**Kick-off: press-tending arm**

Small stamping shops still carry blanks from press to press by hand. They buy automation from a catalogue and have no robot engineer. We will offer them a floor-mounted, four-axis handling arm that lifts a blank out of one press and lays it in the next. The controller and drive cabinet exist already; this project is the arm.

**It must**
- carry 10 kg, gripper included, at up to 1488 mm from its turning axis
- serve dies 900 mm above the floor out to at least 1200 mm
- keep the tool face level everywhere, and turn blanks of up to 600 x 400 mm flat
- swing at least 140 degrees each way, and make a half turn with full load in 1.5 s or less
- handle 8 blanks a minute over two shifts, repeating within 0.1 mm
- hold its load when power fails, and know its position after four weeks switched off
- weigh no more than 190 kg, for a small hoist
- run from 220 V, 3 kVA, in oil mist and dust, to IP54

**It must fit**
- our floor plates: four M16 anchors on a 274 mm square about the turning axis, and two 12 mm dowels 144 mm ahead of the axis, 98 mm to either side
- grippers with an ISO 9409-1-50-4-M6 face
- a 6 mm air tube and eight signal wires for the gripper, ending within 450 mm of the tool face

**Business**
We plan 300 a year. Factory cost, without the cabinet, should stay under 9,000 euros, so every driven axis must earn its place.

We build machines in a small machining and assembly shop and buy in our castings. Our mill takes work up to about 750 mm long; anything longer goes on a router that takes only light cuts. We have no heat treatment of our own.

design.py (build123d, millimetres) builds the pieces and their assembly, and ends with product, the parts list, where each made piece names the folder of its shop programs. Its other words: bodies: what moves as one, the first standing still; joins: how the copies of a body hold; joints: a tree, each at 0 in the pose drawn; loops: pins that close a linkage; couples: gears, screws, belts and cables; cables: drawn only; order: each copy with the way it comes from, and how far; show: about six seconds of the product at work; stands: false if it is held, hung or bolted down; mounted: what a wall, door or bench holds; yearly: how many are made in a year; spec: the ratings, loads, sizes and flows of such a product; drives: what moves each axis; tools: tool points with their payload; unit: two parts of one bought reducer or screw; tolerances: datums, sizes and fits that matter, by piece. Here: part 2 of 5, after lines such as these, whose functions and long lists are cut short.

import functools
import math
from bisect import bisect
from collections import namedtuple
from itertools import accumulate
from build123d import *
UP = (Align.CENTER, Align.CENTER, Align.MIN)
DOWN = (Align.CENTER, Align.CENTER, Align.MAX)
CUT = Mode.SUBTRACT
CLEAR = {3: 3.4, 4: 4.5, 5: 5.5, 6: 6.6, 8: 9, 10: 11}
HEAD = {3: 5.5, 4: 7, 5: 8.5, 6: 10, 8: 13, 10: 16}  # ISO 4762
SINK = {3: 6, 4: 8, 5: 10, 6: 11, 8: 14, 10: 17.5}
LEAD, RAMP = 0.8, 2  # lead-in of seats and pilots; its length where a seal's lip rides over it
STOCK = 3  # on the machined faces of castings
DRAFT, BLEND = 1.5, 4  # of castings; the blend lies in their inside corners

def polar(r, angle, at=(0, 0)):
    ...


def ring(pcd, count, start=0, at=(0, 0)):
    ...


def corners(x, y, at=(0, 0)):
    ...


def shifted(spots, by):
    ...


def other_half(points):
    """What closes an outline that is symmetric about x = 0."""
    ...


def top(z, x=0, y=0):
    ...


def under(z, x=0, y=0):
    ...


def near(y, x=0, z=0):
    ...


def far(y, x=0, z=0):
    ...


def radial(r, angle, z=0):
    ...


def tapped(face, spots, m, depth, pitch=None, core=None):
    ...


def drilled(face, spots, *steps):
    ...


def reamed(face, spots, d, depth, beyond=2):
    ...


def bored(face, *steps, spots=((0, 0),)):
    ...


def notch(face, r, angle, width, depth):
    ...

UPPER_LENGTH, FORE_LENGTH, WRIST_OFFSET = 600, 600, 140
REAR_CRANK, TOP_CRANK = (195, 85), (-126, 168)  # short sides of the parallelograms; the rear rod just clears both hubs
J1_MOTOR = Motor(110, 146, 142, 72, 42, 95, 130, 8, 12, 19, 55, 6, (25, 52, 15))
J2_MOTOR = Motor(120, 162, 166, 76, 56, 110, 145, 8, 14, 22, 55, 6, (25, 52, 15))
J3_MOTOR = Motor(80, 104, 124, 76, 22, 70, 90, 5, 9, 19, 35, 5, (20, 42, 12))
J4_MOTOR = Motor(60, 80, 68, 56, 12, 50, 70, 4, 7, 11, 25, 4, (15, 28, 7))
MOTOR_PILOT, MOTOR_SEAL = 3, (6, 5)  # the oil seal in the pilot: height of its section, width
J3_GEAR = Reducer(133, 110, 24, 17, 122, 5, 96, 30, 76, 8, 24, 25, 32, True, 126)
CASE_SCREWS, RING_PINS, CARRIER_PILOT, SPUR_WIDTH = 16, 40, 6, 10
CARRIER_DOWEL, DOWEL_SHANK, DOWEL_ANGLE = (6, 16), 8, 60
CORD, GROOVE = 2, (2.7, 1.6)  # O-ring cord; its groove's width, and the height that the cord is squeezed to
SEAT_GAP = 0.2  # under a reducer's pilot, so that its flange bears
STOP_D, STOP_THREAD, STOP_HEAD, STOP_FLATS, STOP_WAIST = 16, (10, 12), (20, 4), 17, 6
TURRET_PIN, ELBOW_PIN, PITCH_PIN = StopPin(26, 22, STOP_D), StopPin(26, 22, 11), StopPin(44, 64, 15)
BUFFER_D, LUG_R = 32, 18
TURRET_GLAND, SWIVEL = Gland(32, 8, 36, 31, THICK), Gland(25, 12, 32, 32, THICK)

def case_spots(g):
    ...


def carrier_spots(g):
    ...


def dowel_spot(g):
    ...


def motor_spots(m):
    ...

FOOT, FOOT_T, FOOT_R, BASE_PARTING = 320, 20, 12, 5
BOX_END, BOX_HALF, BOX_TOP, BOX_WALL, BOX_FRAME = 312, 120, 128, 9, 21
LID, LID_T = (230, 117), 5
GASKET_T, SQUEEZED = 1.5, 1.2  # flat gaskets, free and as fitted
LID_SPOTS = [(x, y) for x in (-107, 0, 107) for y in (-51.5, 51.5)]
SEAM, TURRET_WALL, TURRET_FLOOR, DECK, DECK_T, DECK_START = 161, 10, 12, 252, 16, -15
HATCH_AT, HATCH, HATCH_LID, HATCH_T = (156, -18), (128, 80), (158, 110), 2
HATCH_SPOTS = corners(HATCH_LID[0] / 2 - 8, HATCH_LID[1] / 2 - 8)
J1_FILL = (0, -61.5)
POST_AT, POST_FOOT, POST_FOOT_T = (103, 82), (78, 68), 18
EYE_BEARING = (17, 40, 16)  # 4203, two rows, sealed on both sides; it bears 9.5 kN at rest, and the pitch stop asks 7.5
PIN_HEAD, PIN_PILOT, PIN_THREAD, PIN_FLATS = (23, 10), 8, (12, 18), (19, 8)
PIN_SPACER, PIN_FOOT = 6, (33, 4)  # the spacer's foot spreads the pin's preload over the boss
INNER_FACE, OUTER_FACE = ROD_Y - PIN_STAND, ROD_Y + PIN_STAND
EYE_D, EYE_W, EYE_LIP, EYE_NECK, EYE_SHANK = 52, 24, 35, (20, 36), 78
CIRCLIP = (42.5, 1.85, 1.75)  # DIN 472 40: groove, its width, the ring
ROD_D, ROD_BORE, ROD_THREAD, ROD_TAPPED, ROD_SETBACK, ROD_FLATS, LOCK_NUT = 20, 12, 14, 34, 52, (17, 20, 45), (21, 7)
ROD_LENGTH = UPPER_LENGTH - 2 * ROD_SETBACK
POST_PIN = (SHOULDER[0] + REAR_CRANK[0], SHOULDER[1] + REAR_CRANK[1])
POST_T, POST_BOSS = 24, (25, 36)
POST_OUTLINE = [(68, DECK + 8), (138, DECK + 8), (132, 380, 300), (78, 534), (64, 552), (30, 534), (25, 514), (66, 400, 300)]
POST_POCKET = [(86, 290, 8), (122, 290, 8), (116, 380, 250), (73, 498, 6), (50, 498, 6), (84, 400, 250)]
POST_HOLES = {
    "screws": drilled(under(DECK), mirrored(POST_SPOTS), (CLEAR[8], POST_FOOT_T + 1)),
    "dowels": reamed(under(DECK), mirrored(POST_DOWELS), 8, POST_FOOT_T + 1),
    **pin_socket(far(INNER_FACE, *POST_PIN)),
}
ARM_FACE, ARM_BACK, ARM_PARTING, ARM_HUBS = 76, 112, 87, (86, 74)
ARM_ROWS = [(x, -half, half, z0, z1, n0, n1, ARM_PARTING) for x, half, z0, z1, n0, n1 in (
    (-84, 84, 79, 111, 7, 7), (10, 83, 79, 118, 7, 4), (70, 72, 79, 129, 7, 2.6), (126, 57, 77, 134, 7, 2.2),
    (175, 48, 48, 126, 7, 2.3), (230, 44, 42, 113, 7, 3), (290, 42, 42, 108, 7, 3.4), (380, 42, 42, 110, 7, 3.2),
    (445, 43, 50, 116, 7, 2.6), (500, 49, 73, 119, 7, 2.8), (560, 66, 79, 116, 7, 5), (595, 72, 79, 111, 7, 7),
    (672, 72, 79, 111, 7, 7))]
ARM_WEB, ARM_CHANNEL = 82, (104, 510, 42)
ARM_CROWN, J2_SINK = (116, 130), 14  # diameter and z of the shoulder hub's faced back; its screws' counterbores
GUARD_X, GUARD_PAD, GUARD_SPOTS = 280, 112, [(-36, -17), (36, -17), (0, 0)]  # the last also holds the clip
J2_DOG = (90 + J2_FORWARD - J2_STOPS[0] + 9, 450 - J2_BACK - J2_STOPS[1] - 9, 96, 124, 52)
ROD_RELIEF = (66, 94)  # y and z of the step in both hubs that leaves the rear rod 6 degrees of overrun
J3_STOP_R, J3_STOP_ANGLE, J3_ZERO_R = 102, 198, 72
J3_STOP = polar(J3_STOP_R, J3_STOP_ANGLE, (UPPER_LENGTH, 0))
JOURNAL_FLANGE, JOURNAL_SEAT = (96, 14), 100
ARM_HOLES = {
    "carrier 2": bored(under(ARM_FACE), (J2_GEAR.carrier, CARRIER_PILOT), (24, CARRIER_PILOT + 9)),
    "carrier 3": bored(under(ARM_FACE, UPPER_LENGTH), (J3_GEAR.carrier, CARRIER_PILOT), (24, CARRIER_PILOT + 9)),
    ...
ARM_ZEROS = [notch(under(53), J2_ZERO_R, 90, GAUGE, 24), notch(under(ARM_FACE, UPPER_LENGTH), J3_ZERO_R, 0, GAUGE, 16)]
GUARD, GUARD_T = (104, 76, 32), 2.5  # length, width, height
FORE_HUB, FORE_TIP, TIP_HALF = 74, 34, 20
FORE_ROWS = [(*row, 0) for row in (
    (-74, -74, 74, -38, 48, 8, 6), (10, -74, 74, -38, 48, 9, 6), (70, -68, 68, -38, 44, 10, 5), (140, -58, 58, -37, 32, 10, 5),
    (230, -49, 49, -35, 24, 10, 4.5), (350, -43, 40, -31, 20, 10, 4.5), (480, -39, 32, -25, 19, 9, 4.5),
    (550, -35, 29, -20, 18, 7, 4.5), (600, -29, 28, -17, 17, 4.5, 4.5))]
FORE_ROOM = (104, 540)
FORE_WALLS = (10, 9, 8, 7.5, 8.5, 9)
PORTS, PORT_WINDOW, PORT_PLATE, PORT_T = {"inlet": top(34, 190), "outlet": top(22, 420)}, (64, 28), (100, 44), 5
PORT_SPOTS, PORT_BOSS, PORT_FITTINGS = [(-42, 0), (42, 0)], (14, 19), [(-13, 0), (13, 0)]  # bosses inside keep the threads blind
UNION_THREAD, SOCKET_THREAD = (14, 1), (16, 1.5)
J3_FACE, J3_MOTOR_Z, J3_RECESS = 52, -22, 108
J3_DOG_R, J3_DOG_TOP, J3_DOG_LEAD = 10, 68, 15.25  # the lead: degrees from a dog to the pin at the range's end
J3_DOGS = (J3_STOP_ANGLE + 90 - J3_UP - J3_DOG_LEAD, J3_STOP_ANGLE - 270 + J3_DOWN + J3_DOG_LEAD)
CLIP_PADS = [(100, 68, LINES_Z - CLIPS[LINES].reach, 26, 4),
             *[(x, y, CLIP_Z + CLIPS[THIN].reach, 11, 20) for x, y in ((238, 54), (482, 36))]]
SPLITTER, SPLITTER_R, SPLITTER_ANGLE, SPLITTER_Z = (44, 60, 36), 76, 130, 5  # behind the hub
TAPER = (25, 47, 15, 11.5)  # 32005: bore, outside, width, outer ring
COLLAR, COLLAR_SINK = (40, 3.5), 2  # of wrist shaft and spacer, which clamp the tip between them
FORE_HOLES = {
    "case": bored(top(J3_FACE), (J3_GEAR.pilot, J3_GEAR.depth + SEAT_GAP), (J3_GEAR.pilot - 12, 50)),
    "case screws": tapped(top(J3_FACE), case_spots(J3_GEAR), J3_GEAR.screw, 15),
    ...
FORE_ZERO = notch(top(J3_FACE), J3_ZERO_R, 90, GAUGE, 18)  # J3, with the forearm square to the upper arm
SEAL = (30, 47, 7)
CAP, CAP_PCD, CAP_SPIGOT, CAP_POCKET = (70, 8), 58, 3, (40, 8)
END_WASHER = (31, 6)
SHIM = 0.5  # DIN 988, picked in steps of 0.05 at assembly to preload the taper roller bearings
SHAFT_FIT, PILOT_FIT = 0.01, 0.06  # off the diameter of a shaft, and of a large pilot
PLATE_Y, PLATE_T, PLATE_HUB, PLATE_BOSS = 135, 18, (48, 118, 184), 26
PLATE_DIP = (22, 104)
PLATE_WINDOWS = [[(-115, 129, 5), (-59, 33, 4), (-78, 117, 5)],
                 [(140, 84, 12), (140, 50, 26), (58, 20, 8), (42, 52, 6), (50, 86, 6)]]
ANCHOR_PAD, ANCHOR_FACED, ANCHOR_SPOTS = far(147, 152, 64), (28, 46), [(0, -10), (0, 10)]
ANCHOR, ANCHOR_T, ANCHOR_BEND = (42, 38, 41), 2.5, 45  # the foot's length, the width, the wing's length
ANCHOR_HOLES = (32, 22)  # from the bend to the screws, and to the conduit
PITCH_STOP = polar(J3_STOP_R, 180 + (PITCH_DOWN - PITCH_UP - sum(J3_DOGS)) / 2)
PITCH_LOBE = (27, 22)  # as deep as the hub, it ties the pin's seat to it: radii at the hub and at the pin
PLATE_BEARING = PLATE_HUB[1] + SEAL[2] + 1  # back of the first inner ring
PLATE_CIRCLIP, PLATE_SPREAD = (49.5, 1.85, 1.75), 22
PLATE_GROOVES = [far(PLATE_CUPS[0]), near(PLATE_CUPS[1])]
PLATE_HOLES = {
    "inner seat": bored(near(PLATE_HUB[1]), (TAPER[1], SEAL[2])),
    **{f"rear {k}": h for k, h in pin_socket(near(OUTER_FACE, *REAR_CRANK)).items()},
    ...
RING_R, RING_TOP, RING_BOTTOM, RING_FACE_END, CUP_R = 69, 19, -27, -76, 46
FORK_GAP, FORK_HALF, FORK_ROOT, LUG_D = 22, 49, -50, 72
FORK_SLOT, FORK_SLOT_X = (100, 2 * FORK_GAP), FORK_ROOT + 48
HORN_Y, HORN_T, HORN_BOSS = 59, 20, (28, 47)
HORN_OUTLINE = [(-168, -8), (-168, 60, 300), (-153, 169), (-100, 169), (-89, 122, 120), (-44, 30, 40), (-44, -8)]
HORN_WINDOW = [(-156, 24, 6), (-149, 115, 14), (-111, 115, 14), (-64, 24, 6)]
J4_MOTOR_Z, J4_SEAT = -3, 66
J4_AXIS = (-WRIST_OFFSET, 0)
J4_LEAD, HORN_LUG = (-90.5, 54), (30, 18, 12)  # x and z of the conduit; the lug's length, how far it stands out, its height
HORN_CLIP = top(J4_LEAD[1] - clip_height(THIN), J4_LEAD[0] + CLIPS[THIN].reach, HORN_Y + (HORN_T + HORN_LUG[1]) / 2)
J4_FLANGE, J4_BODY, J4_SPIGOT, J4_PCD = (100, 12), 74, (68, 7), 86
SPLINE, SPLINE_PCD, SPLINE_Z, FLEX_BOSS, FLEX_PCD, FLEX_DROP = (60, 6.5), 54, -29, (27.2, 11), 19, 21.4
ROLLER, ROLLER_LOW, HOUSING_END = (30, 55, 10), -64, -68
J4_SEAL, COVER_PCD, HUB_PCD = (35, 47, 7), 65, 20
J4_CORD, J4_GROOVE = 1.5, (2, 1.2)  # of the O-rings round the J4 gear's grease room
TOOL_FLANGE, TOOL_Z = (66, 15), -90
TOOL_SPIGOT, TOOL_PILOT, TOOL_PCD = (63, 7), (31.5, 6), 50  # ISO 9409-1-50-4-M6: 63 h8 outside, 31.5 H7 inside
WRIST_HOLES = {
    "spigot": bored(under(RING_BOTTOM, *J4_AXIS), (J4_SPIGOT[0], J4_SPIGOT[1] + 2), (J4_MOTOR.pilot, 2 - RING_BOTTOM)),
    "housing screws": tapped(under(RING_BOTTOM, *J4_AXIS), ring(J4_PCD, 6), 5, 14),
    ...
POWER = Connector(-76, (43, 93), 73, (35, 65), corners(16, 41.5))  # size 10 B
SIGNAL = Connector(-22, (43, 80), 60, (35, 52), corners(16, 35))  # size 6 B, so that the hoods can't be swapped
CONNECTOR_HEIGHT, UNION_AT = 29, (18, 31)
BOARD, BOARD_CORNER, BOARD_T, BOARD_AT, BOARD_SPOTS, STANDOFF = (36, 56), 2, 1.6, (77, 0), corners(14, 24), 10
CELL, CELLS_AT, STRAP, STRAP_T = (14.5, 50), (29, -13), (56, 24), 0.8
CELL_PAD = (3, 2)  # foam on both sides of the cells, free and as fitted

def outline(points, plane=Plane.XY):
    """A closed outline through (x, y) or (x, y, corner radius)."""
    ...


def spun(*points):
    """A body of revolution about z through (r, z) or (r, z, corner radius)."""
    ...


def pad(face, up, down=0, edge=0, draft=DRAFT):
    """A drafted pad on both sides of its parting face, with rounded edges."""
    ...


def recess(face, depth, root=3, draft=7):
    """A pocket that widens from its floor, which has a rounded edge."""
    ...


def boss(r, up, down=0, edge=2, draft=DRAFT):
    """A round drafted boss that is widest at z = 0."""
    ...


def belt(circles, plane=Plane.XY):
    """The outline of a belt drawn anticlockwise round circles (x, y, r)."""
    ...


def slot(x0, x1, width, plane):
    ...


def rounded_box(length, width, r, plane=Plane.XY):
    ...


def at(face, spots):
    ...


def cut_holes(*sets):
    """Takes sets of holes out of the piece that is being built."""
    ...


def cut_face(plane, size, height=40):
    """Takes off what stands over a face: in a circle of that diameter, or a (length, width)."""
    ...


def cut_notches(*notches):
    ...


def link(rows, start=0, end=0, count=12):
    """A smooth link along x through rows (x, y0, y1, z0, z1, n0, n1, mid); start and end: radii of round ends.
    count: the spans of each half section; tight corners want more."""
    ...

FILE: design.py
# ---- Rod post: ductile iron, parted in the middle of its blade

@functools.cache
def post_casting():
    middle = near(POST_AT[1])
    with BuildPart() as post:
        add(pad(outline(POST_OUTLINE, middle), POST_T / 2, POST_T / 2))
        for side in (middle.offset(4), middle.offset(-4)):
            face = outline(POST_POCKET, side)
            add(recess(face if side.origin.Y < POST_AT[1] else -face, POST_T / 2), mode=CUT)
        add(far(POST_AT[1], *POST_PIN).location * boss(POST_BOSS[0], INNER_FACE + STOCK - POST_AT[1],
                                                       POST_BOSS[1] - INNER_FACE + POST_AT[1], edge=3))
        add(pad(rounded_box(POST_FOOT[0], POST_FOOT_T + 2 * STOCK, 2, near(POST_AT[1], POST_AT[0], DECK + POST_FOOT_T / 2)),
                POST_FOOT[1] / 2, POST_FOOT[1] / 2))
        fillet(post.edges(Select.NEW), 2)
    return post.part


def make_rod_post():
    with BuildPart() as post:
        add(post_casting())
        cut_face(under(DECK), (400, 400))
        for side in (-1, 1):
            cut_face(top(DECK + POST_FOOT_T, POST_AT[0], POST_AT[1] + side * (POST_T / 2 + 22)), (100, 40), 10)
        cut_face(far(INNER_FACE, *POST_PIN), 2 * POST_BOSS[0] + 10)
        cut_holes(*POST_HOLES.values())
    return post.part


# ---- Upper arm: ductile iron, a channel with a crowned back between two hubs

def shoulder_hub():
    """A dished hub, whose back rises to the crown of the arm."""
    (flat, high), r, low, slope = ARM_CROWN, ARM_HUBS[0], ARM_FACE - STOCK, math.tan(math.radians(DRAFT))
    return spun((0, low), (r - (ARM_PARTING - low) * slope, low, 5), (r, ARM_PARTING),
                (r - (ARM_BACK - ARM_PARTING) * slope, ARM_BACK, 8), (flat / 2, high + STOCK, 5), (0, high + STOCK))


@functools.cache
def upper_arm_casting():
    first, last, inner, outer, low = J2_DOG
    with BuildPart() as arm:
        add(link(ARM_ROWS, ARM_HUBS[0] - 2, ARM_HUBS[1] - 2))
        add(recess(slot(*ARM_CHANNEL, under(ARM_WEB)), 45, 5, 3), mode=CUT)
        add(shoulder_hub())
        add(Pos(UPPER_LENGTH, 0, ARM_PARTING) * boss(ARM_HUBS[1], ARM_BACK + STOCK - ARM_PARTING,
                                                     ARM_PARTING - ARM_FACE + STOCK, edge=5))
        add(pad(rounded_box(GUARD[0] + 4, 62, 8, top(ARM_PARTING + 1, GUARD_X)), GUARD_PAD + STOCK - ARM_PARTING - 1, edge=2))
        fillet(arm.edges(Select.NEW), 3)
        for x in (0, UPPER_LENGTH):
            add(recess(rounded_box(200, 40, 5, top(ROD_RELIEF[1], x, ROD_RELIEF[0] + 20)), 45), mode=CUT)
        add(Pos(*J3_STOP, ARM_PARTING) * boss(LUG_R, ARM_FACE + ELBOW_PIN.seat + STOP_THREAD[1] - ARM_PARTING,
                                              ARM_PARTING - ARM_FACE + STOCK))
        # the sector that meets the J2 buffers
        dog = [(*polar(r, a), 4) for r, a in ((inner, first), (outer, first), (outer + 1, (first + last) / 2),
                                              (outer, last), (inner, last), (inner, (first + last) / 2))]
        add(pad(outline(dog, top(ARM_PARTING)), 6, ARM_PARTING - low))
        add(pad(outline([polar(r, a) for r, a in ((70, first + 1), (outer - 6, first + 1), (outer - 4, (first + last) / 2),
                                                  (outer - 6, last - 1), (70, last - 1))], top(ARM_PARTING)), 5, 9))
        add(pad(rounded_box(30, 11, 3, top(ARM_PARTING, 0, -ARM_HUBS[0] - 1)), 10, ARM_PARTING - 53))  # zero mark, over the reducer
        add(pad(rounded_box(44, 12, 3, top(ARM_PARTING, 268, 40)), 3, 28, edge=2))
        add(pad(rounded_box(28, 26, 3, top(ARM_PARTING, 503, 45)), 3, 14, edge=2))
    return arm.part


def make_upper_arm():
    with BuildPart() as arm:
        add(upper_arm_casting())
        cut_face(under(ARM_FACE), 2 * ARM_HUBS[0] - 8, 30)
        cut_face(under(ARM_FACE, UPPER_LENGTH), 2 * ARM_HUBS[1] + 2, 30)
        cut_face(under(ARM_FACE, *J3_STOP), BUFFER_D + 10, 30)
        cut_face(top(ARM_CROWN[1]), ARM_CROWN[0] + 10)
        cut_face(top(ARM_BACK, UPPER_LENGTH), 2 * ARM_HUBS[1] + 4)
        cut_face(top(GUARD_PAD, GUARD_X), (GUARD[0] + 10, 120))
        cut_holes(*ARM_HOLES.values())
        cut_notches(*ARM_ZEROS)
    return arm.part


# ---- Forearm: A356-T6, a hollow tapered beam

@functools.cache
def forearm_block():
    with BuildPart() as arm:
        add(link(FORE_ROWS, FORE_HUB, count=22))
        add(boss(FORE_HUB - 3, J3_FACE + STOCK, 20))
        fillet(arm.edges(Select.NEW), BLEND)
        add(Pos(FORE_LENGTH, 0) * boss(FORE_TIP, TIP_HALF + STOCK, TIP_HALF + STOCK))
        fillet(arm.edges(Select.NEW), BLEND)
        add(Rot(0, 0, SPLITTER_ANGLE) * pad(rounded_box(24, SPLITTER[0] + 2, 3, top(0, SPLITTER_R + STOCK - 12)),
                                            SPLITTER[1] / 2 + SPLITTER_Z, SPLITTER[1] / 2 - SPLITTER_Z, edge=2))
        fillet(arm.edges(Select.NEW), 3)
        for x, y, _, up, down in CLIP_PADS:
            add(pad(rounded_box(22, 20, 3, top(0, x, y + STOCK - 10)), up, down, edge=2))
            fillet(arm.edges(Select.NEW), 3)
        for face in PORTS.values():
            add(pad(rounded_box(PORT_PLATE[0] + 4, PORT_PLATE[1] + 4, 10, top(0, face.origin.X)), face.origin.Z + STOCK))
            fillet(arm.edges(Select.NEW), 3)
        for angle in J3_DOGS:  # dogs that meet the buffers of upper arm and elbow plate
            add(pad(belt([(*polar(FORE_HUB - 10, angle), J3_DOG_R + 4), (*polar(J3_STOP_R, angle), J3_DOG_R + 1)]),
                    J3_DOG_TOP, 6, edge=2))
        case, motor = J3_GEAR.pilot / 2 - 6 - STOCK, J3_MOTOR.pilot / 2 - STOCK
        add(spun((0, -45), (J3_RECESS / 2 - 2, -45), (J3_RECESS / 2 - STOCK, J3_MOTOR_Z - STOCK, 3),
                 (motor, J3_MOTOR_Z - STOCK), (motor - 1, 0), (motor - 0.8, 5),
                 (case - 1.5, 5, 3), (case + 0.5, 75), (0, 75)), mode=CUT)
    return arm.part


@functools.cache
def forearm_core():
    """The hollow of the beam, on two prints through its far side."""
    with BuildPart() as core:
        add(link([(x, y0 + wall, y1 - wall, z0 + wall, z1 - wall, n0 - 1, n1 - 1, mid)
                  for (x, y0, y1, z0, z1, n0, n1, mid), wall in zip(FORE_ROWS[2:-1], FORE_WALLS)]))
        with Locations((sum(FORE_ROOM) / 2, 0)):
            Box(FORE_ROOM[1] - FORE_ROOM[0], 200, 200, mode=Mode.INTERSECT)
        for face in PORTS.values():
            with Locations(*at(face.offset(-PORT_BOSS[1]), PORT_SPOTS)):
                Cylinder(PORT_BOSS[0] / 2, PORT_BOSS[1], align=UP, mode=CUT)
            add(pad(slot(-PORT_WINDOW[0] / 2, PORT_WINDOW[0] / 2, PORT_WINDOW[1], top(0, face.origin.X)),
                    face.origin.Z + 28, draft=3))
        for x, y, z, *_ in CLIP_PADS:  # bosses keep the clips' threads blind
            with Locations(near(y, x, z)):
                Cylinder(PORT_BOSS[0] / 2, PORT_BOSS[1] - 1, align=UP, mode=CUT)
    return core.part


def make_forearm():
    with BuildPart() as arm:
        add(forearm_block())
        add(forearm_core(), mode=CUT)
        cut_face(top(J3_FACE), 2 * FORE_HUB + 2)
        cut_face(under(J3_MOTOR_Z), J3_RECESS)
        for face in (top(TIP_HALF, FORE_LENGTH), under(-TIP_HALF, FORE_LENGTH)):
            cut_face(face, 2 * FORE_TIP + 8)
        for name, length in (("clip 0", 26), ("clip 1", 26), ("clip 2", 26), ("splitter", SPLITTER[0] + 6)):
            cut_face(FORE_HOLES[name].face, (length, 70), 10)
        for face in PORTS.values():
            cut_face(face, (PORT_PLATE[0] + 10, 60), 10)
        cut_holes(*FORE_HOLES.values())
        cut_notches(FORE_ZERO)
    return arm.part


# ---- Elbow plate: A356-T6, a triangle with windows

@functools.cache
def plate_casting():
    middle, (hub, inner, outer) = near(PLATE_Y), PLATE_HUB
    with BuildSketch(middle) as lobed:
        add(belt([(0, 0, PITCH_LOBE[0]), (*PITCH_STOP, PITCH_LOBE[1])]))
        Circle(hub)
        fillet(lobed.vertices().filter_by(lambda v: v.Y > 0 and math.hypot(v.X, v.Y) < hub + 1), 12)
    with BuildPart() as plate:
        with BuildSketch(middle) as web:
            add(belt([(0, 0, hub - 2), (*REAR_CRANK, PLATE_BOSS - 2), (*TOP_CRANK, PLATE_BOSS - 2)]))
            add(outline([(TOP_CRANK[0] - 10, TOP_CRANK[1] + 34), (*PLATE_DIP, 150),
                         (REAR_CRANK[0] + 10, REAR_CRANK[1] + 23), (REAR_CRANK[0], 260)]), mode=CUT)
        add(pad(web.sketch.face(), PLATE_T / 2, PLATE_T / 2))
        add(pad(lobed.sketch.face(), PLATE_Y - inner + STOCK, outer + STOCK - PLATE_Y, edge=4))
        fillet(plate.edges(Select.NEW), BLEND)
        for pin in (REAR_CRANK, TOP_CRANK):
            add(far(PLATE_Y, *pin).location * boss(PLATE_BOSS, OUTER_FACE + POST_BOSS[1] - PLATE_Y,
                                                   PLATE_Y - OUTER_FACE + STOCK, edge=2.5))
            fillet(plate.edges(Select.NEW), 2)
        rise = ANCHOR_PAD.origin.Y - PLATE_Y
        add(pad(rounded_box(20, ANCHOR[1], 4, ANCHOR_PAD.offset(-rise)), rise + STOCK, edge=1.5))
        for window in PLATE_WINDOWS:
            add(pad(outline(window, middle), PLATE_T, PLATE_T, draft=-4), mode=CUT)
        add(far(PLATE_Y).location * spun((0, -30), (18.5, -30), (17, 0), (19, 60), (0, 60)), mode=CUT)
    return plate.part


def make_elbow_plate():
    with BuildPart() as plate:
        add(plate_casting())
        for face in (near(PLATE_HUB[1]), far(PLATE_HUB[2])):
            cut_face(face, 2 * (J3_STOP_R + PITCH_LOBE[1]) + 4)
        for pin in (REAR_CRANK, TOP_CRANK):
            cut_face(near(OUTER_FACE, *pin), 2 * PLATE_BOSS + 4)
        cut_face(ANCHOR_PAD, ANCHOR_FACED, 10)
        cut_holes(*PLATE_HOLES.values())
        with Locations(*PLATE_GROOVES):
            Cylinder(PLATE_CIRCLIP[0] / 2, PLATE_CIRCLIP[1], align=UP, mode=CUT)
    return plate.part


# ---- Wrist: A356-T6, parted level through its pivot; a core forms the horn

@functools.cache
def wrist_casting():
    low, half = -RING_BOTTOM + STOCK, FORK_HALF + STOCK
    with BuildPart() as wrist:
        add(Pos(*J4_AXIS) * boss(RING_R, RING_TOP, low, edge=3))
        add(pad(outline([(-WRIST_OFFSET, -half - 6), (-75, -half + 4, 60), (0, -half + 4), (0, half - 4), (-75, half - 4, 60),
                         (-WRIST_OFFSET, half + 6)]), RING_TOP - 0.5, low - 0.5, edge=3))
        with BuildPart(mode=Mode.PRIVATE) as lugs:
            Cylinder(LUG_D / 2, 2 * half + 4, rotation=(90, 0, 0))
            add(pad(rounded_box(100, 2 * half + 1, 2), 40, 40), mode=Mode.INTERSECT)
        add(lugs.part)
        add(pad(outline([(FORK_ROOT, -FORK_GAP + STOCK, 10), (60, -FORK_GAP + STOCK), (60, FORK_GAP - STOCK),
                         (FORK_ROOT, FORK_GAP - STOCK, 10)]), 40, 40, draft=-DRAFT), mode=CUT)
        with BuildPart(mode=Mode.PRIVATE) as horn:
            add(pad(outline(HORN_OUTLINE, near(HORN_Y)), HORN_T / 2, HORN_T / 2))
            add(pad(outline(HORN_WINDOW, near(HORN_Y)), HORN_T, HORN_T, draft=-4), mode=CUT)
            add(far(HORN_Y, *TOP_CRANK).location * boss(HORN_BOSS[0], INNER_FACE + STOCK - HORN_Y, HORN_Y - HORN_BOSS[1], edge=3))
            length, out, high = HORN_LUG
            add(pad(rounded_box(length, high + STOCK, 2, far(HORN_Y + HORN_T / 2, HORN_CLIP.origin.X + 4,
                                                             HORN_CLIP.origin.Z + (STOCK - high) / 2)), out, edge=1.5))
        add(horn.part)
        add(pad(rounded_box(54, 10, 2, top(0, -70, HORN_Y - HORN_T / 2 - 1)), RING_TOP - 2, 9))  # ties the horn to the fork
        add(Pos(*J4_AXIS) * spun((0, 0.5), (CUP_R - 1, 0.5, 3), (CUP_R, RING_TOP + 1), (0, RING_TOP + 1)), mode=CUT)
    return wrist.part


def make_wrist():
    with BuildPart() as wrist:
        add(wrist_casting())
        cut_face(under(RING_BOTTOM, RING_FACE_END - 80), (160, 160))
        extrude(rounded_box(J4_SEAT, J4_SEAT, 10, top(J4_MOTOR_Z, *J4_AXIS)), 10, mode=CUT)
        extrude(rounded_box(*FORK_SLOT, 10, top(-40, FORK_SLOT_X)), 80, mode=CUT)
        for face in (far(FORK_HALF), near(-FORK_HALF)):
            cut_face(face, LUG_D + 4)
        cut_face(far(INNER_FACE, *TOP_CRANK), 2 * HORN_BOSS[0] + 4)
        cut_face(HORN_CLIP, (HORN_LUG[0] + 10, HORN_LUG[1]), 10)
        cut_holes(*WRIST_HOLES.values())
    return wrist.part


# ---- Turned pieces

def stepped(*steps, z=0, edge=0.5):
    """The half outline of a shaft of (diameter, length) steps from z upward, with both ends chamfered."""
    points = []
    for d, length in steps:
        points += [(d / 2, z), (d / 2, z + length)]
        z += length
    (r0, z0), (r1, z1) = points[0], points[-1]
    return [(r0 - edge, z0), (r0, z0 + edge), *points[1:-1], (r1, z1 - edge), (r1 - edge, z1)]


def solid(profile):
    return spun((0, profile[0][1]), *profile, (0, profile[-1][1]))


def tube(profile, bore):
    return spun(*profile, *bore[::-1])


def hollow(*steps, z=0, edge=0.5):
    """The half outline of a bore of (diameter, length) steps from z upward, with a lead-in at both mouths."""
    points = stepped(*steps, z=z, edge=edge)
    return [(points[0][0] + 2 * edge, points[0][1]), *points[1:-1], (points[-1][0] + 2 * edge, points[-1][1])]


def led_in(profile, d):
    """The profile with a ramp wherever the land of diameter d rises from a thinner step."""
    points = profile[:1]
    for before, (r, z), after in zip(profile, profile[1:], profile[2:]):
        if r == d / 2 and before[1] == z and before[0] < r:
            points += [(r - LEAD, z), (r, z + RAMP)]
        elif r == d / 2 and after[1] == z and after[0] < r:
            points += [(r, z - RAMP), (r - LEAD, z)]
        else:
            points.append((r, z))
    return points + profile[-1:]


PIN_SEAT, PIN_GRIP = EYE_BEARING[0] - SHAFT_FIT, PIN_SPACER + EYE_BEARING[2]

PIN_PROFILE = led_in(stepped(PIN_THREAD, (PIN_SEAT, PIN_PILOT + PIN_GRIP), PIN_HEAD,
                             z=-PIN_THREAD[1] - PIN_PILOT, edge=1.2), PIN_SEAT)
RELIEF = (9.6, 3)
PIN_RELIEF = -PIN_PILOT - RELIEF[1]
PIN_HEXAGON = [radial(PIN_FLATS[0] / 2, angle, PIN_PROFILE[-1][1]) for angle in range(0, 360, 60)]


def make_rod_pin():
    """A fitted bolt: it goes through the eye's bearing and the spacer into the boss, whose face is z = 0."""
    with BuildPart() as pin:
        add(solid(PIN_PROFILE))
        add(Pos(0, 0, PIN_RELIEF) * make_washer(RELIEF[0], PIN_SEAT, RELIEF[1]), mode=CUT)
        for face in PIN_HEXAGON:
            cut_face(face, (PIN_HEAD[0], 2 * PIN_FLATS[1]), 10)
    return pin.part


PIN_SPACER_PROFILE = (stepped(PIN_FOOT, (PIN_HEAD[0], PIN_SPACER - PIN_FOOT[1]), edge=0.3),
                      hollow((EYE_BEARING[0] + 0.1, PIN_SPACER), edge=0.3))


def make_pin_spacer():
    with BuildPart() as spacer:
        add(tube(*PIN_SPACER_PROFILE))
    return spacer.part


STOP_RELIEF = (8, 2.5)


def stop_profile(p):
    return stepped(STOP_THREAD, (STOP_D - 2 * SHAFT_FIT, p.seat + p.sleeve), STOP_HEAD, z=-p.seat - STOP_THREAD[1], edge=1)


def make_stop_pin(p=TURRET_PIN):
    """Its shoulder bears on the floor of the seat, and its head keeps the sleeve on."""
    with BuildPart() as pin:
        add(solid(stop_profile(p)))
        add(Pos(0, 0, -p.seat - STOP_RELIEF[1]) * make_washer(STOP_RELIEF[0], STOP_D, STOP_RELIEF[1]), mode=CUT)
        if p.waist < STOP_D:
            add(make_washer(p.waist, STOP_D, STOP_WAIST), mode=CUT)
        with Locations(*[(0, side * (STOP_FLATS / 2 + 5), p.sleeve) for side in (1, -1)]):  # spanner flats
            Box(30, 10, STOP_HEAD[1], align=UP, mode=CUT)
    return pin.part


def make_buffer(p):
    return make_washer(STOP_D + 0.2, BUFFER_D, p.sleeve)


EYE_SHOULDER = math.sqrt(EYE_D ** 2 - EYE_NECK[0] ** 2) / 2
EYE_SHANK_PROFILE = stepped((EYE_NECK[0], EYE_NECK[1] - 10), (ROD_THREAD, EYE_SHANK - EYE_NECK[1]), z=10, edge=1.4)
EYE_SEAT = EYE_W / 2 + EYE_BEARING[2] / 2
EYE_HOLES = {"seat": bored(top(EYE_W / 2), (EYE_BEARING[1], EYE_SEAT), (EYE_LIP, EYE_W + 1))}


def make_rod_eye():
    """A ball with two flats on a threaded shank along -x; the bearing goes in from +z."""
    with BuildPart() as eye:
        Sphere(EYE_D / 2, rotation=(0, 90, 0))
        add(Rot(0, -90, 0) * solid(EYE_SHANK_PROFILE))
        for face in (top(EYE_W / 2), under(-EYE_W / 2)):
            cut_face(face, 2 * EYE_D)
        cut_holes(*EYE_HOLES.values())
        with Locations((0, 0, EYE_BEARING[2] / 2)):
            Cylinder(CIRCLIP[0] / 2, CIRCLIP[1], align=UP, mode=CUT)
    return eye.part


ROD_PROFILE = stepped((ROD_D, ROD_LENGTH), edge=0.3), hollow((ROD_THREAD, ROD_TAPPED), (ROD_BORE, ROD_LENGTH - 2 * ROD_TAPPED),
                                                             (ROD_THREAD, ROD_TAPPED), edge=0.3)


def make_levelling_rod():
    with BuildPart() as rod:
        add(tube(*ROD_PROFILE))
        across, length, start = ROD_FLATS
        with Locations(*[(0, side * (across / 2 + 5), start) for side in (1, -1)]):
            Box(30, 10, length, align=UP, mode=CUT)
    return rod.part


JOURNAL_LAND = PLATE_BEARING - JOURNAL_SEAT - JOURNAL_FLANGE[1]
JOURNAL_SEATS = 2 * TAPER[2] + PLATE_SPREAD
JOURNAL_PROFILE = led_in(stepped((JOURNAL_FLANGE[0] - 2 * SHAFT_FIT, JOURNAL_FLANGE[1]), (SEAL[0], JOURNAL_LAND),
                                 (TAPER[0] - SHAFT_FIT, JOURNAL_SEATS - SHIM), edge=LEAD), SEAL[0])
JOURNAL_HOLES = {"screws": drilled(top(JOURNAL_FLANGE[1]), carrier_spots(J3_GEAR), (SINK[8], 9), (CLEAR[8], JOURNAL_FLANGE[1] + 1)),
                 "end": tapped(top(JOURNAL_PROFILE[-1][1]), [(0, 0)], 8, 18)}


def make_elbow_journal():
    with BuildPart() as journal:
        add(solid(JOURNAL_PROFILE))
        cut_holes(*JOURNAL_HOLES.values())
    return journal.part


SHAFT_END = FORK_HALF - CAP_SPIGOT - SHIM
TIP_FLOOR = TIP_HALF - COLLAR_SINK
SPACER_LENGTH = SHAFT_END - TAPER[2] - TIP_FLOOR
SEAL_LAND = (SEAL[0], SPACER_LENGTH - COLLAR[1])
SHAFT_PROFILE = led_in(stepped((TAPER[0] - SHAFT_FIT, TAPER[2]), SEAL_LAND, COLLAR,
                               (TAPER[0] - SHAFT_FIT, TIP_FLOOR + SHAFT_END - 0.5), z=-SHAFT_END, edge=LEAD), SEAL[0])
SHAFT_HOLES = {"end": tapped(top(SHAFT_PROFILE[-1][1]), [(0, 0)], 8, 18)}


def make_wrist_shaft():
    with BuildPart() as shaft:
        add(solid(SHAFT_PROFILE))
        cut_holes(*SHAFT_HOLES.values())
    return shaft.part


SPACER_PROFILE = ([*stepped(COLLAR, SEAL_LAND)[:-2], (SEAL[0] / 2, SPACER_LENGTH - RAMP), (SEAL[0] / 2 - LEAD, SPACER_LENGTH)],
                  hollow((TAPER[0] + 0.05, SPACER_LENGTH), edge=0.3))


def make_seal_spacer():
    with BuildPart() as spacer:
        add(tube(*SPACER_PROFILE))
    return spacer.part


COUNTERSINK = 18  # for ISO 10642 M8
WASHER_PROFILE = stepped(END_WASHER), [(CLEAR[8] / 2, 0), (CLEAR[8] / 2, END_WASHER[1] - (COUNTERSINK - CLEAR[8]) / 2),
                                       (COUNTERSINK / 2, END_WASHER[1])]


def make_end_washer():
    with BuildPart() as washer:
        add(tube(*WASHER_PROFILE))
    return washer.part


CAP_PROFILE = stepped((TAPER[1] - 0.04, CAP_SPIGOT), CAP, z=-CAP_SPIGOT, edge=LEAD)
CAP_HOLES = {"pocket": bored(under(-CAP_SPIGOT), CAP_POCKET),
             "screws": drilled(top(CAP[1]), ring(CAP_PCD, 4, 45), (SINK[4], 4.4), (CLEAR[4], CAP[1] + 1))}


def make_bearing_cap():
    with BuildPart() as cap:
        add(solid(CAP_PROFILE))
        cut_holes(*CAP_HOLES.values())
    return cap.part


# The J4 pieces stand at their height under the wrist pivot
HOUSING_TOP, ROLLER_TOP = RING_BOTTOM + J4_SPIGOT[1], ROLLER_LOW + ROLLER[2]
COVER_Z, COVER_GAP = -73.5, 0.3  # the gap lets the spigot press the bearing's split ring shut
COVER_REBATE = (ROLLER[1] + 2 * J4_GROOVE[1], J4_GROOVE[0] - COVER_GAP)  # for the O-ring round that spigot
SPIGOT_GROOVE = (J4_SPIGOT[0] - 2 * J4_GROOVE[1], RING_BOTTOM + 2)  # its diameter and lower flank
FLANGE_FOOT, FLANGE_EDGE = RING_BOTTOM - J4_FLANGE[1], 0.5  # the housing flange's open face, and the chamfer round it
HOUSING_PROFILE = (stepped((J4_BODY, FLANGE_FOOT - HOUSING_END), z=HOUSING_END)[:2] + [(J4_BODY / 2, FLANGE_FOOT)]
                   + stepped(J4_FLANGE, (J4_SPIGOT[0] - 0.03, J4_SPIGOT[1]), z=FLANGE_FOOT, edge=FLANGE_EDGE),
                   hollow(COVER_REBATE, (ROLLER[1], ROLLER_TOP - HOUSING_END - COVER_REBATE[1]), (47, SPLINE_Z - ROLLER_TOP),
                          (SPLINE[0], HOUSING_TOP - SPLINE_Z), z=HOUSING_END, edge=0.3))
HOUSING_HOLES = {"spline": tapped(top(SPLINE_Z), ring(SPLINE_PCD, 12), 3, 7),
                 "screws": drilled(under(FLANGE_FOOT), ring(J4_PCD, 6), (SINK[5], 6), (CLEAR[5], J4_FLANGE[1] + 1)),
                 "cover": tapped(under(HOUSING_END), ring(COVER_PCD, 8, 22.5), 3, 8)}


def make_j4_housing():
    with BuildPart() as housing:
        add(tube(*HOUSING_PROFILE))
        add(Pos(0, 0, SPIGOT_GROOVE[1]) * make_washer(SPIGOT_GROOVE[0], J4_BODY, J4_GROOVE[0]), mode=CUT)
        cut_holes(*HOUSING_HOLES.values())
    return housing.part


COVER_PROFILE = (stepped((J4_BODY, HOUSING_END - COVER_GAP - COVER_Z), (ROLLER[1] - 0.04, ROLLER_LOW - HOUSING_END + COVER_GAP),
                         z=COVER_Z), hollow(J4_SEAL[1:], (44, ROLLER_LOW - COVER_Z - J4_SEAL[2]), z=COVER_Z))
COVER_HOLES = {"screws": drilled(under(COVER_Z), ring(COVER_PCD, 8, 22.5), (SINK[3], 3.2), (CLEAR[3], HOUSING_END - COVER_Z + 1))}
J4_MARK = (4, 0.8)  # width of the zero notches in cover and flange, and how far outside the rim their centre lies
COVER_ZERO = notch(under(COVER_Z), J4_BODY / 2 + J4_MARK[1], 0, J4_MARK[0], 3.5)


def make_j4_cover():
    with BuildPart() as cover:
        add(tube(*COVER_PROFILE))
        cut_holes(*COVER_HOLES.values())
        cut_notches(COVER_ZERO)
    return cover.part


FRICTION_SHIM = 0.15  # with it the six M3 screws of the flexspline carry 88 N m
FLEX_Z, FLANGE_TOP, HUB_GAP = SPLINE_Z - FLEX_DROP - FRICTION_SHIM, ROLLER_LOW + 4, 0.2
HUB_LOW, HUB_REBATE, HUB_COLLAR = FLANGE_TOP + HUB_GAP, (26, J4_GROOVE[1] - HUB_GAP), 37
# Four screws clamp the bearing's inner ring between collar and flange; two dowels carry the torque, and fit one way only.
# The dowels are shut in between the floors of their holes in the flange and the flexspline's shim
HUB_SPOTS, HUB_DOWELS, HUB_DOWEL, HUB_DOWEL_SEAT = corners(*polar(HUB_PCD / 2, 30)), [(0, 10), (0, -8)], (4, 16), 7
J4_O_RINGS = {"Housing": J4_SPIGOT[0] - 2 * J4_CORD, "Cover": ROLLER[1], "Hub": HUB_REBATE[0]}  # the gear is greased for life
HUB_PROFILE = stepped(HUB_REBATE, (ROLLER[0] - SHAFT_FIT, ROLLER_TOP - HUB_LOW - HUB_REBATE[1]), (HUB_COLLAR, FLEX_Z - ROLLER_TOP),
                      (FLEX_BOSS[1] - 0.02, 3), z=HUB_LOW, edge=0.3)
HUB_HOLES = {"flexspline": tapped(top(FLEX_Z), ring(FLEX_PCD, 6), 3, FLEX_Z - HUB_LOW + 1),
             "flange": tapped(top(FLEX_Z), HUB_SPOTS, 4, FLEX_Z - HUB_LOW + 1),
             "dowels": reamed(top(FLEX_Z), HUB_DOWELS, HUB_DOWEL[0], FLEX_Z - HUB_LOW + 1)}


def make_output_hub():
    with BuildPart() as hub:
        add(solid(HUB_PROFILE))
        cut_holes(*HUB_HOLES.values())
    return hub.part


CLAMP_RING = 2.5
CLAMP_PROFILE = stepped((FLEX_BOSS[0], CLAMP_RING), edge=0.3), hollow((FLEX_BOSS[1], CLAMP_RING), edge=0.3)
CLAMP_HOLES = {"screws": drilled(top(CLAMP_RING), ring(FLEX_PCD, 6), (CLEAR[3], CLAMP_RING + 1))}


def make_clamp_ring():
    with BuildPart() as clamp:
        add(tube(*CLAMP_PROFILE))
        cut_holes(*CLAMP_HOLES.values())
    return clamp.part


FLANGE_PROFILE = led_in(stepped((TOOL_SPIGOT[0] - 2 * SHAFT_FIT, TOOL_SPIGOT[1]), (TOOL_FLANGE[0], TOOL_FLANGE[1] - TOOL_SPIGOT[1]),
                                (J4_SEAL[0], ROLLER_LOW - TOOL_Z - TOOL_FLANGE[1]),
                                (ROLLER[0] - SHAFT_FIT, FLANGE_TOP - ROLLER_LOW), z=TOOL_Z), J4_SEAL[0])
FLANGE_SINK = 7
FLANGE_HOLES = {"pilot": bored(under(TOOL_Z), TOOL_PILOT),  # ISO 9409-1-50-4-M6
                "tool": tapped(under(TOOL_Z), ring(TOOL_PCD, 4, 45), 6, 10),
                "dowel": reamed(under(TOOL_Z), [(-TOOL_PCD / 2, 0)], 6, 8),
                "screws": drilled(under(TOOL_Z + TOOL_PILOT[1]), HUB_SPOTS, (SINK[4], FLANGE_SINK),
                                  (CLEAR[4], FLANGE_TOP + 1 - TOOL_Z - TOOL_PILOT[1])),
                "hub dowels": reamed(top(FLANGE_TOP), HUB_DOWELS, HUB_DOWEL[0], HUB_DOWEL_SEAT)}
FLANGE_ZERO = notch(top(TOOL_Z + TOOL_FLANGE[1]), TOOL_FLANGE[0] / 2 + J4_MARK[1], 0, J4_MARK[0], 5)


def make_tool_flange():
    with BuildPart() as flange:
        add(solid(FLANGE_PROFILE))
        cut_holes(*FLANGE_HOLES.values())
        cut_notches(FLANGE_ZERO)
    return flange.part


# ---- Sheet pieces and the board

def plate_with_holes(size, r, thickness, holes, windows=()):
    with BuildPart() as plate:
        with BuildSketch():
            RectangleRounded(*size, r)
            for d, spots in holes:
                with Locations(*spots):
                    Circle(d / 2, mode=CUT)
            for window, corner, spots in windows:
                with Locations(*spots):
                    RectangleRounded(*window, corner, mode=CUT)
        extrude(amount=thickness)
    return plate.part


STRAP_EARS = [(side * (STRAP[0] / 2 - 5), 0) for side in (-1, 1)]
STRAP_SPOTS = shifted(STRAP_EARS, CELLS_AT)
LID_THREADS = {"connectors": tapped(top(LID_T), [spot for c in (POWER, SIGNAL) for spot in shifted(c.spots, (c.x, 0))],
                                    4, LID_T + 1),
               "board": tapped(top(LID_T), shifted(BOARD_SPOTS, BOARD_AT), 3, LID_T + 1),
               "strap": tapped(top(LID_T), STRAP_SPOTS, 3, LID_T + 1),
               "air": tapped(top(LID_T), [UNION_AT], UNION_THREAD[0], LID_T + 1, UNION_THREAD[1])}
LID_CUTS = (LID, 8, LID_T, [(CLEAR[5], LID_SPOTS)], [(c.cut, 3, [(c.x, 0)]) for c in (POWER, SIGNAL)])
GASKET_CUTS = (LID, 8, GASKET_T, [(CLEAR[5], LID_SPOTS)],
               [((2 * (BOX_HALF - BOX_FRAME), BOX_TOP - BASE_PARTING - 34), 8, [(0, 0)])])
HATCH_CUTS = (HATCH_LID, 10, HATCH_T, [(CLEAR[5], HATCH_SPOTS)], [])
PORT_CUTS = (PORT_PLATE, 8, PORT_T, [(CLEAR[5], PORT_SPOTS)], [])
PORT_GASKET_CUTS = (PORT_PLATE, 8, GASKET_T, [(CLEAR[5], PORT_SPOTS)], [(PORT_WINDOW, PORT_WINDOW[1] / 2 - 1, [(0, 0)])])
PORT_THREADS = [tapped(top(PORT_T), [spot], d, PORT_T + 1, pitch)
                for spot, (d, pitch) in zip(PORT_FITTINGS, (UNION_THREAD, SOCKET_THREAD))]


def make_connector_lid():
    with BuildPart() as lid:
        add(plate_with_holes(*LID_CUTS))
        cut_holes(*LID_THREADS.values())
    return lid.part


def make_lid_gasket():
    return plate_with_holes(*GASKET_CUTS)


def make_hatch_lid():
    return plate_with_holes(*HATCH_CUTS)


def make_outlet_plate():
    with BuildPart() as plate:
        add(plate_with_holes(*PORT_CUTS))
        cut_holes(*PORT_THREADS)
    return plate.part


def make_port_gasket():
    return plate_with_holes(*PORT_GASKET_CUTS)


GUARD_WING = [(-GUARD[0] / 2, 2 * GUARD_T + 4), (-GUARD[0] / 2 + 4, GUARD[2], 16), (GUARD[0] / 2 - 40, GUARD[2], 40),
              (GUARD[0] / 2, GUARD[2] - 16, 8), (GUARD[0] / 2, 2 * GUARD_T + 4)]


def make_conduit_guard():
    """A channel whose wings keep the conduit behind the upper arm."""
    (length, width, height), t = GUARD, GUARD_T
    with BuildPart() as guard:
        channel = [(-width / 2, height), (-width / 2, 0, 2 * t), (width / 2, 0, 2 * t), (width / 2, height),
                   (width / 2 - t, height), (width / 2 - t, t, t), (t - width / 2, t, t), (t - width / 2, height)]
        extrude(outline(channel, Plane.YZ), length / 2, both=True)
        extrude(outline([(-length / 2, 0), *GUARD_WING, (length / 2, 0)], Plane.XZ), width, both=True, mode=Mode.INTERSECT)
        with Locations(*GUARD_SPOTS):
            Cylinder(CLEAR[6] / 2, 3 * t, mode=CUT)
    return guard.part


ANCHOR_EYE = Plane(Vector(0, 0, ANCHOR_T) + Vector(-ANCHOR_HOLES[1], 0, 0).rotate(Axis.Y, ANCHOR_BEND), (0, 1, 0),
                   Vector(0, 0, 1).rotate(Axis.Y, ANCHOR_BEND))  # on the wing's inner face
ANCHOR_BORE = SWIVEL.thread + 0.5


def make_conduit_bracket():
    """A foot and a wing that is folded up; the conduit's fitting and the sleeve's gland clamp the wing between them."""
    (foot, width, wing), t = ANCHOR, ANCHOR_T
    tip = polar(wing, 180 - ANCHOR_BEND, (0, t))
    with BuildPart() as bracket:
        extrude(outline([(foot, 0), (foot, t), (0, t, t), tip, polar(t, 270 - ANCHOR_BEND, tip),
                         (-t * math.tan(math.radians(ANCHOR_BEND / 2)), 0, 2 * t)], Plane.XZ), width / 2, both=True)
        with Locations(*shifted(ANCHOR_SPOTS, (ANCHOR_HOLES[0], 0))):
            Cylinder(CLEAR[5] / 2, 3 * t, mode=CUT)
        with Locations(ANCHOR_EYE):
            Cylinder(ANCHOR_BORE / 2, 3 * t, mode=CUT)
    return bracket.part


STRAP_HOLLOW = (2 * CELL[0] + 1.6, CELL[0] + 2 * CELL_PAD[1])
STRAP_TABS = (CELL[1] + 2, 22, 7)  # between them, their width and how far they hang


def make_cell_strap():
    """A hat section that clamps the two cells between their foam pads, with a tab over each end."""
    (length, width), t, (span, height) = STRAP, STRAP_T, STRAP_HOLLOW
    half = [(length / 2, 0), (length / 2, t), (span / 2 + t, t, t), (span / 2 + t, height + t, 2 * t)]
    inside = [(span / 2, height, t), (span / 2, 0, 2 * t)]
    between, tab_width, hang = STRAP_TABS
    tab = [(between / 2, height, t), (between / 2, height - hang), (between / 2 + t, height - hang),
           (between / 2 + t, height + t, 2 * t)]
    with BuildPart() as strap:
        extrude(outline(half + other_half(half) + other_half(inside) + inside, Plane.XZ), width / 2, both=True)
        extrude(outline(tab + other_half(tab), Plane.YZ), tab_width / 2, both=True)
        with Locations(*STRAP_EARS):
            Cylinder(CLEAR[3] / 2, 3 * t, mode=CUT)
    return strap.part


def make_battery_board():
    return plate_with_holes(BOARD, BOARD_CORNER, BOARD_T, [(3.2, BOARD_SPOTS)])


# ---- Bought drives. Servo motors: the flange lies on z = 0, the shaft points to +z, the sockets to +x

def motor_rooms(m):
    """Where stator, brake and encoder lie in a motor, as (from, to)."""
    brake = m.length * 0.22
    stator = (-m.length + 4 + brake + m.bearing[2], -m.bearing[2] - 8)
    return stator, (-m.length + 3, -m.length + 3 + brake), (-m.length - m.cap_length + 4, -m.length - 1)


def motor_sockets(m):
    """Power and encoder socket, as (place, thread diameter); the wrist motor has one socket for both."""
    def side(x, y, z):
        return Plane((x, y, z), (0, 0, 1), (1, 0, 0)).location

    if m is J4_MOTOR:
        return [(side(m.frame / 2, 0, 11 - m.length), 16)]
    encoder = -m.length - m.cap_length / 2
    if m is J3_MOTOR:
        return [(side(m.frame / 2 - 2, 0, -m.length / 2), 15), (side(m.frame / 2, 0, encoder), 8)]
    return [(side(m.frame / 2, 0, 28 - m.length), 23), (side(m.cap / 2 + 1, 0, encoder), 12)]


def o_ring_bores(g):
    """At a reducer's pilot and in its carrier's face."""
    return g.pilot - 6, g.carrier - 7


def motor_o_ring(m):
    return m.pilot + 3


def ring_groove(bore, z, depth):
    """The groove for an O-ring of that bore, in the face at z."""
    r = (bore + CORD - GROOVE[0]) / 2
    return spun((r, z), (r + GROOVE[0], z), (r + GROOVE[0], z + depth), (r, z + depth))


def make_motor_frame(m):
    stator, brake, encoder = motor_rooms(m)
    bore, seat, end = m.frame / 2 - 5, m.bearing[1] / 2, -m.length - m.cap_length
    round_cap = m in (J1_MOTOR, J2_MOTOR)  # the small motors' encoder cover goes on in the frame's section
    back, seam = (-m.length, 12 - m.length) if round_cap else (end, -m.length)
    with BuildPart() as frame:
        with BuildSketch() as square:
            Rectangle(m.frame, m.frame)
            Circle(m.corner / 2, mode=Mode.INTERSECT)
        extrude(amount=back)
        if not round_cap:
            chamfer(frame.faces().sort_by(Axis.Z)[0].edges(), m.frame / 20)
        with BuildSketch(Plane.XY.offset(-m.plate)):  # flutes for the screws
            with PolarLocations(m.pcd / 2 + 10, 4, 45):
                RectangleRounded(21 + HEAD[m.screw], HEAD[m.screw] + 3, HEAD[m.screw] / 2)
        extrude(amount=back, mode=CUT)
        with BuildSketch(Plane.XY.offset(-m.plate - 6)):  # the stator's jacket lies back from both end shields
            Rectangle(2 * m.frame, 2 * m.frame)
            Rectangle(m.frame - 4, m.frame - 4, mode=CUT)
        extrude(amount=stator[0] + m.plate + 2, mode=CUT)
        with BuildSketch(Plane.XY.offset(seam)):  # seam of the rear cover
            Rectangle(2 * m.frame, 2 * m.frame)
            Rectangle(m.frame - 2, m.frame - 2, mode=CUT)
        extrude(amount=1, mode=CUT)
        for spot in ring(m.pcd - 2 * HEAD[m.screw] - 2, 4, 45):  # heads of its screws
            add(under(back, *spot).location * make_button_screw(m.screw / 2, 1))
        if round_cap:
            add(spun((0, end), (m.cap / 2, end, 3), (m.cap / 2, back - 8), (m.cap / 2 + 9, back), (0, back)))
            extrude(rounded_box(m.cap / 2 + 1, m.frame / 5, 2, top(-m.length, m.cap / 4 + 0.5)), 1 - m.cap_length)
        add(solid(stepped((m.pilot - PILOT_FIT, MOTOR_PILOT + 1), z=-1)))
        for place, d in motor_sockets(m):
            add(place * solid(stepped((d, 9), z=-1)))
        add(spun((0, MOTOR_PILOT), (m.bearing[0] / 2 + 0.5, MOTOR_PILOT), (m.bearing[0] / 2 + 0.5, -3), (seat, -3),
                 (seat, -3 - m.bearing[2]), (bore, -3 - m.bearing[2]), (bore, stator[0]),
                 (seat, stator[0]), (seat, brake[1] + 1), (bore, brake[1] + 1), (bore, brake[0]),
                 (8, brake[0]), (8, encoder[1]), (m.cap / 2 - 3, encoder[1]),
                 (m.cap / 2 - 3, end + 2.5), (0, end + 2.5)), mode=CUT)
        with Locations(*motor_spots(m)):
            Cylinder(CLEAR[m.screw] / 2, 3 * m.plate, mode=CUT)
        add(ring_groove(motor_o_ring(m), 0, -GROOVE[1]), mode=CUT)
        cut_face(top(MOTOR_PILOT - MOTOR_SEAL[1]), m.bearing[0] + 2 * MOTOR_SEAL[0])
    return frame.part


def make_motor_seal(m):
    """It keeps the reducer's grease from the windings and the brake."""
    return make_lip_seal(m.bearing[0], m.bearing[0] + 2 * MOTOR_SEAL[0], MOTOR_SEAL[1])


def make_motor_stator(m):
    """Laminations with their end windings."""
    (z0, z1), r, gap = motor_rooms(m)[0], m.frame / 2 - 5, m.frame * 0.24 + 0.6
    head = (z1 - z0) * 0.14
    return spun((gap + 2, z0 + 2), (r - 4, z0 + 2), (r - 4, z0 + head), (r, z0 + head), (r, z1 - head), (r - 4, z1 - head),
                (r - 4, z1), (gap + 2, z1), (gap + 2, z1 - head), (gap, z1 - head),
                (gap, z0 + head), (gap + 2, z0 + head))


def motor_key(m, play=0):
    """DIN 6885 key as (height over the shaft's axis, width, length)."""
    width, length = (6, m.shaft_length - 15) if m.shaft > 17 else (4, 10)
    return m.shaft / 2 + width * 0.4 + play, width + play, length


def make_motor_rotor(m):
    (z0, z1), brake, encoder = motor_rooms(m)
    head, journal, (high, width, length) = (z1 - z0) * 0.14, m.bearing[0] - 0.02, motor_key(m)
    with BuildPart() as rotor:
        add(solid(stepped((8, brake[0] + 1 - encoder[0] - 4), (journal, z0 + head - brake[0] - 1),
                          (m.frame * 0.48, z1 - z0 - 2 * head), (journal, shaft_shoulder(m) - z1 + head),
                          (m.shaft - SHAFT_FIT, m.shaft_length - shaft_shoulder(m)), z=encoder[0] + 4)))
        with Locations((high / 2, 0, m.shaft_length - 2)):
            Box(high, width, length - 2, align=DOWN)
        cut_holes(tapped(top(m.shaft_length), [(0, 0)], m.end_screw, 3 * m.end_screw))
    return rotor.part


def shaft_shoulder(m):
    return J4_MOTOR_Z - SPLINE_Z - WAVE_HUB[1] if m is J4_MOTOR else MOTOR_PILOT + 2


def make_motor_brake(m):
    """Coil body, armature and friction plate."""
    (z0, z1), r, bore = motor_rooms(m)[1], m.frame / 2 - 9, m.bearing[0] / 2 + 0.2
    return spun((bore + 3, z0), (r, z0), (r, z1 - 7), (r - 3, z1 - 7), (r - 3, z1 - 4), (r, z1 - 4), (r, z1), (bore + 3, z1),
                (bore + 3, z1 - 4), (bore, z1 - 4), (bore, z1 - 7), (bore + 3, z1 - 7))


def make_motor_encoder(m):
    z0, z1 = motor_rooms(m)[2]
    return spun((4.2, z1), (min(m.cap / 2 - 6, 24), z1), (min(m.cap / 2 - 6, 24), z0), (0, z0), (0, z0 + 3), (4.2, z0 + 3))


def make_motor_bearing(m):
    bore, od, width = m.bearing
    return spun((bore / 2, 0), (bore / 2 + 3, 0), (bore / 2 + 3, 1), (od / 2 - 2, 1), (od / 2 - 2, 0), (od / 2, 0),
                (od / 2, width), (od / 2 - 2, width), (od / 2 - 2, width - 1),
                (bore / 2 + 3, width - 1), (bore / 2 + 3, width), (bore / 2, width))


def plug_sizes(d):
    """A right-angle plug on a socket of thread d: (body, height of the outlet, length of the outlet)."""
    return d + 5, 9 + (d + 5) / 2, d + 8


def make_motor_plug(d):
    body, high, reach = plug_sizes(d)
    with BuildPart() as plug:
        add(solid(stepped((body + 1, 7), (body, high + body / 2 - 8), z=1, edge=1)))
        add(Pos(0, 0, high) * Rot(0, 90, 0) * solid(stepped((body - 2, reach), edge=1)))
        Cylinder(d / 2, 8, align=UP, mode=CUT)
    return plug.part


# Cycloidal reducers; the discs are drawn in the middle of their orbit and the spur gears as pitch cylinders

def gear_rooms(g):
    """Heights in a reducer: the discs' (from, to) and where the spur gears begin."""
    return (12 - g.depth, 8), g.out - SPUR_WIDTH - 1 if g.spur_at_output else 1 - g.depth


def crank_spots(g):
    return ring(0.52 * g.carrier, 3)


def post_spots(g):
    return ring(0.66 * g.carrier, 3, 60)


def make_reducer_case(g):
    r, (z0, z1), collar = g.carrier / 2, gear_rooms(g)[0], g.out - CARRIER_PILOT - 2
    with BuildPart() as case:
        add(spun((r + 3, -g.depth), (g.pilot / 2 - 0.5, -g.depth), ((g.pilot - PILOT_FIT) / 2, 0.5 - g.depth),
                 ((g.pilot - PILOT_FIT) / 2, 0), (g.od / 2, 0), (g.od / 2, g.flange - 1), (g.od / 2 - 1, g.flange),
                 (g.pilot / 2, g.flange), (g.pilot / 2, collar), (r + 4, collar), (r + 4, collar - 6), (r + 3, collar - 6),
                 (r + 3, z1), (r - 3, z1), (r - 3, z0), (r + 3, z0)))
        with BuildSketch(Plane.XY.offset(z0)):
            with PolarLocations(r - 3, RING_PINS):
                Circle(2.5)
        extrude(amount=z1 - z0)
        with Locations(*case_spots(g)):
            Cylinder(CLEAR[g.screw] / 2, g.flange, align=UP, mode=CUT)
        add(ring_groove(o_ring_bores(g)[0], -g.depth, GROOVE[1] - SEAT_GAP), mode=CUT)
    return case.part


def make_reducer_carrier(g):
    r, ((z0, z1), spur) = g.carrier / 2, gear_rooms(g)
    seat = z1 + main_bearing_width(g)
    with BuildPart() as carrier:
        add(spun((g.bore / 2, z1), (r - 5.02, z1), (r - 5.02, seat), (r - PILOT_FIT / 2, seat),
                 (r - PILOT_FIT / 2, g.out - 0.5), (r - 0.5, g.out), (g.bore / 2, g.out)))
        add(spun((g.bore / 2, -g.depth), (r - 5.02, -g.depth), (r - 5.02, z0), (g.bore / 2, z0)))
        with Locations(*[(x, y, z0) for x, y in post_spots(g)]):
            Cylinder(0.14 * r, z1 - z0, align=UP)
        with Locations(*[(x, y, spur - (0 if g.spur_at_output else 1)) for x, y in crank_spots(g)]):
            Cylinder(0.35 * r + 1, SPUR_WIDTH + 1, align=UP, mode=CUT)
        with Locations(*[(x, y, -g.depth) for x, y in crank_spots(g)]):
            Cylinder(0.12 * r, g.depth + g.out - SPUR_WIDTH, align=UP, mode=CUT)
        add(ring_groove(o_ring_bores(g)[1], g.out, -GROOVE[1]), mode=CUT)
        cut_holes(carrier_threads(g), reamed(top(g.out), [dowel_spot(g)], CARRIER_DOWEL[0], CARRIER_DOWEL[1] / 2 + 1))
        if not g.spur_at_output:
            with Locations((*J1_FILL, z1)):
                Cylinder(1.5, g.out, align=UP, mode=CUT)
    return carrier.part


def carrier_threads(g):
    return tapped(top(g.out), carrier_spots(g), g.bolt, 2.2 * g.bolt, core=2.3 * g.bolt)


def main_bearing_width(g):
    return min(12, g.out - CARRIER_PILOT - 8 - gear_rooms(g)[0][1])


def make_reducer_bearing(g, width):
    r = g.carrier / 2
    return spun((r - 5, 0), (r - 2, 0), (r - 2, 1.5), (r, 1.5), (r, 0), (r + 3, 0), (r + 3, width - 0.1), (r, width - 0.1),
                (r, width - 1.5), (r - 2, width - 1.5), (r - 2, width - 0.1), (r - 5, width - 0.1))


def make_reducer_disc(g):
    r, (z0, z1) = g.carrier / 2, gear_rooms(g)[0]
    with BuildPart() as disc:
        with BuildSketch():
            with BuildLine():
                lobes = RING_PINS - 1
                for k in range(2 * lobes):
                    ThreePointArc(*[polar(r - 7 + rise * (-1) ** k, 180 * (k + part) / lobes)
                                    for part, rise in ((0, 0), (0.5, 1.2), (1, 0))])
            make_face()
            Circle(g.bore / 2, mode=CUT)
            with Locations(*post_spots(g)):
                Circle(0.14 * r + 1.5, mode=CUT)
            with Locations(*crank_spots(g)):
                Circle(0.15 * r, mode=CUT)
        extrude(amount=(z1 - z0) / 2 - 0.7)
    return disc.part


def make_reducer_crank(g):
    r, ((z0, z1), spur) = g.carrier / 2, gear_rooms(g)
    low, high = (-g.depth, spur) if g.spur_at_output else (spur + SPUR_WIDTH, g.out - SPUR_WIDTH)
    with BuildPart() as crank:
        add(solid(stepped((0.24 * r, z0 - low), (0.3 * r, z1 - z0), (0.24 * r, high - z1), z=low, edge=0.2)))
        with Locations((0, 0, spur)):
            Cylinder(0.35 * r - 0.2, SPUR_WIDTH, align=UP)
    return crank.part


def input_gear_length(g, reach):
    """From the motor's flange, which lies reach from the reducer's mounting face, to the pinion's end."""
    return reach + gear_rooms(g)[1] + SPUR_WIDTH if g.spur_at_output else reach - gear_rooms(g)[1]
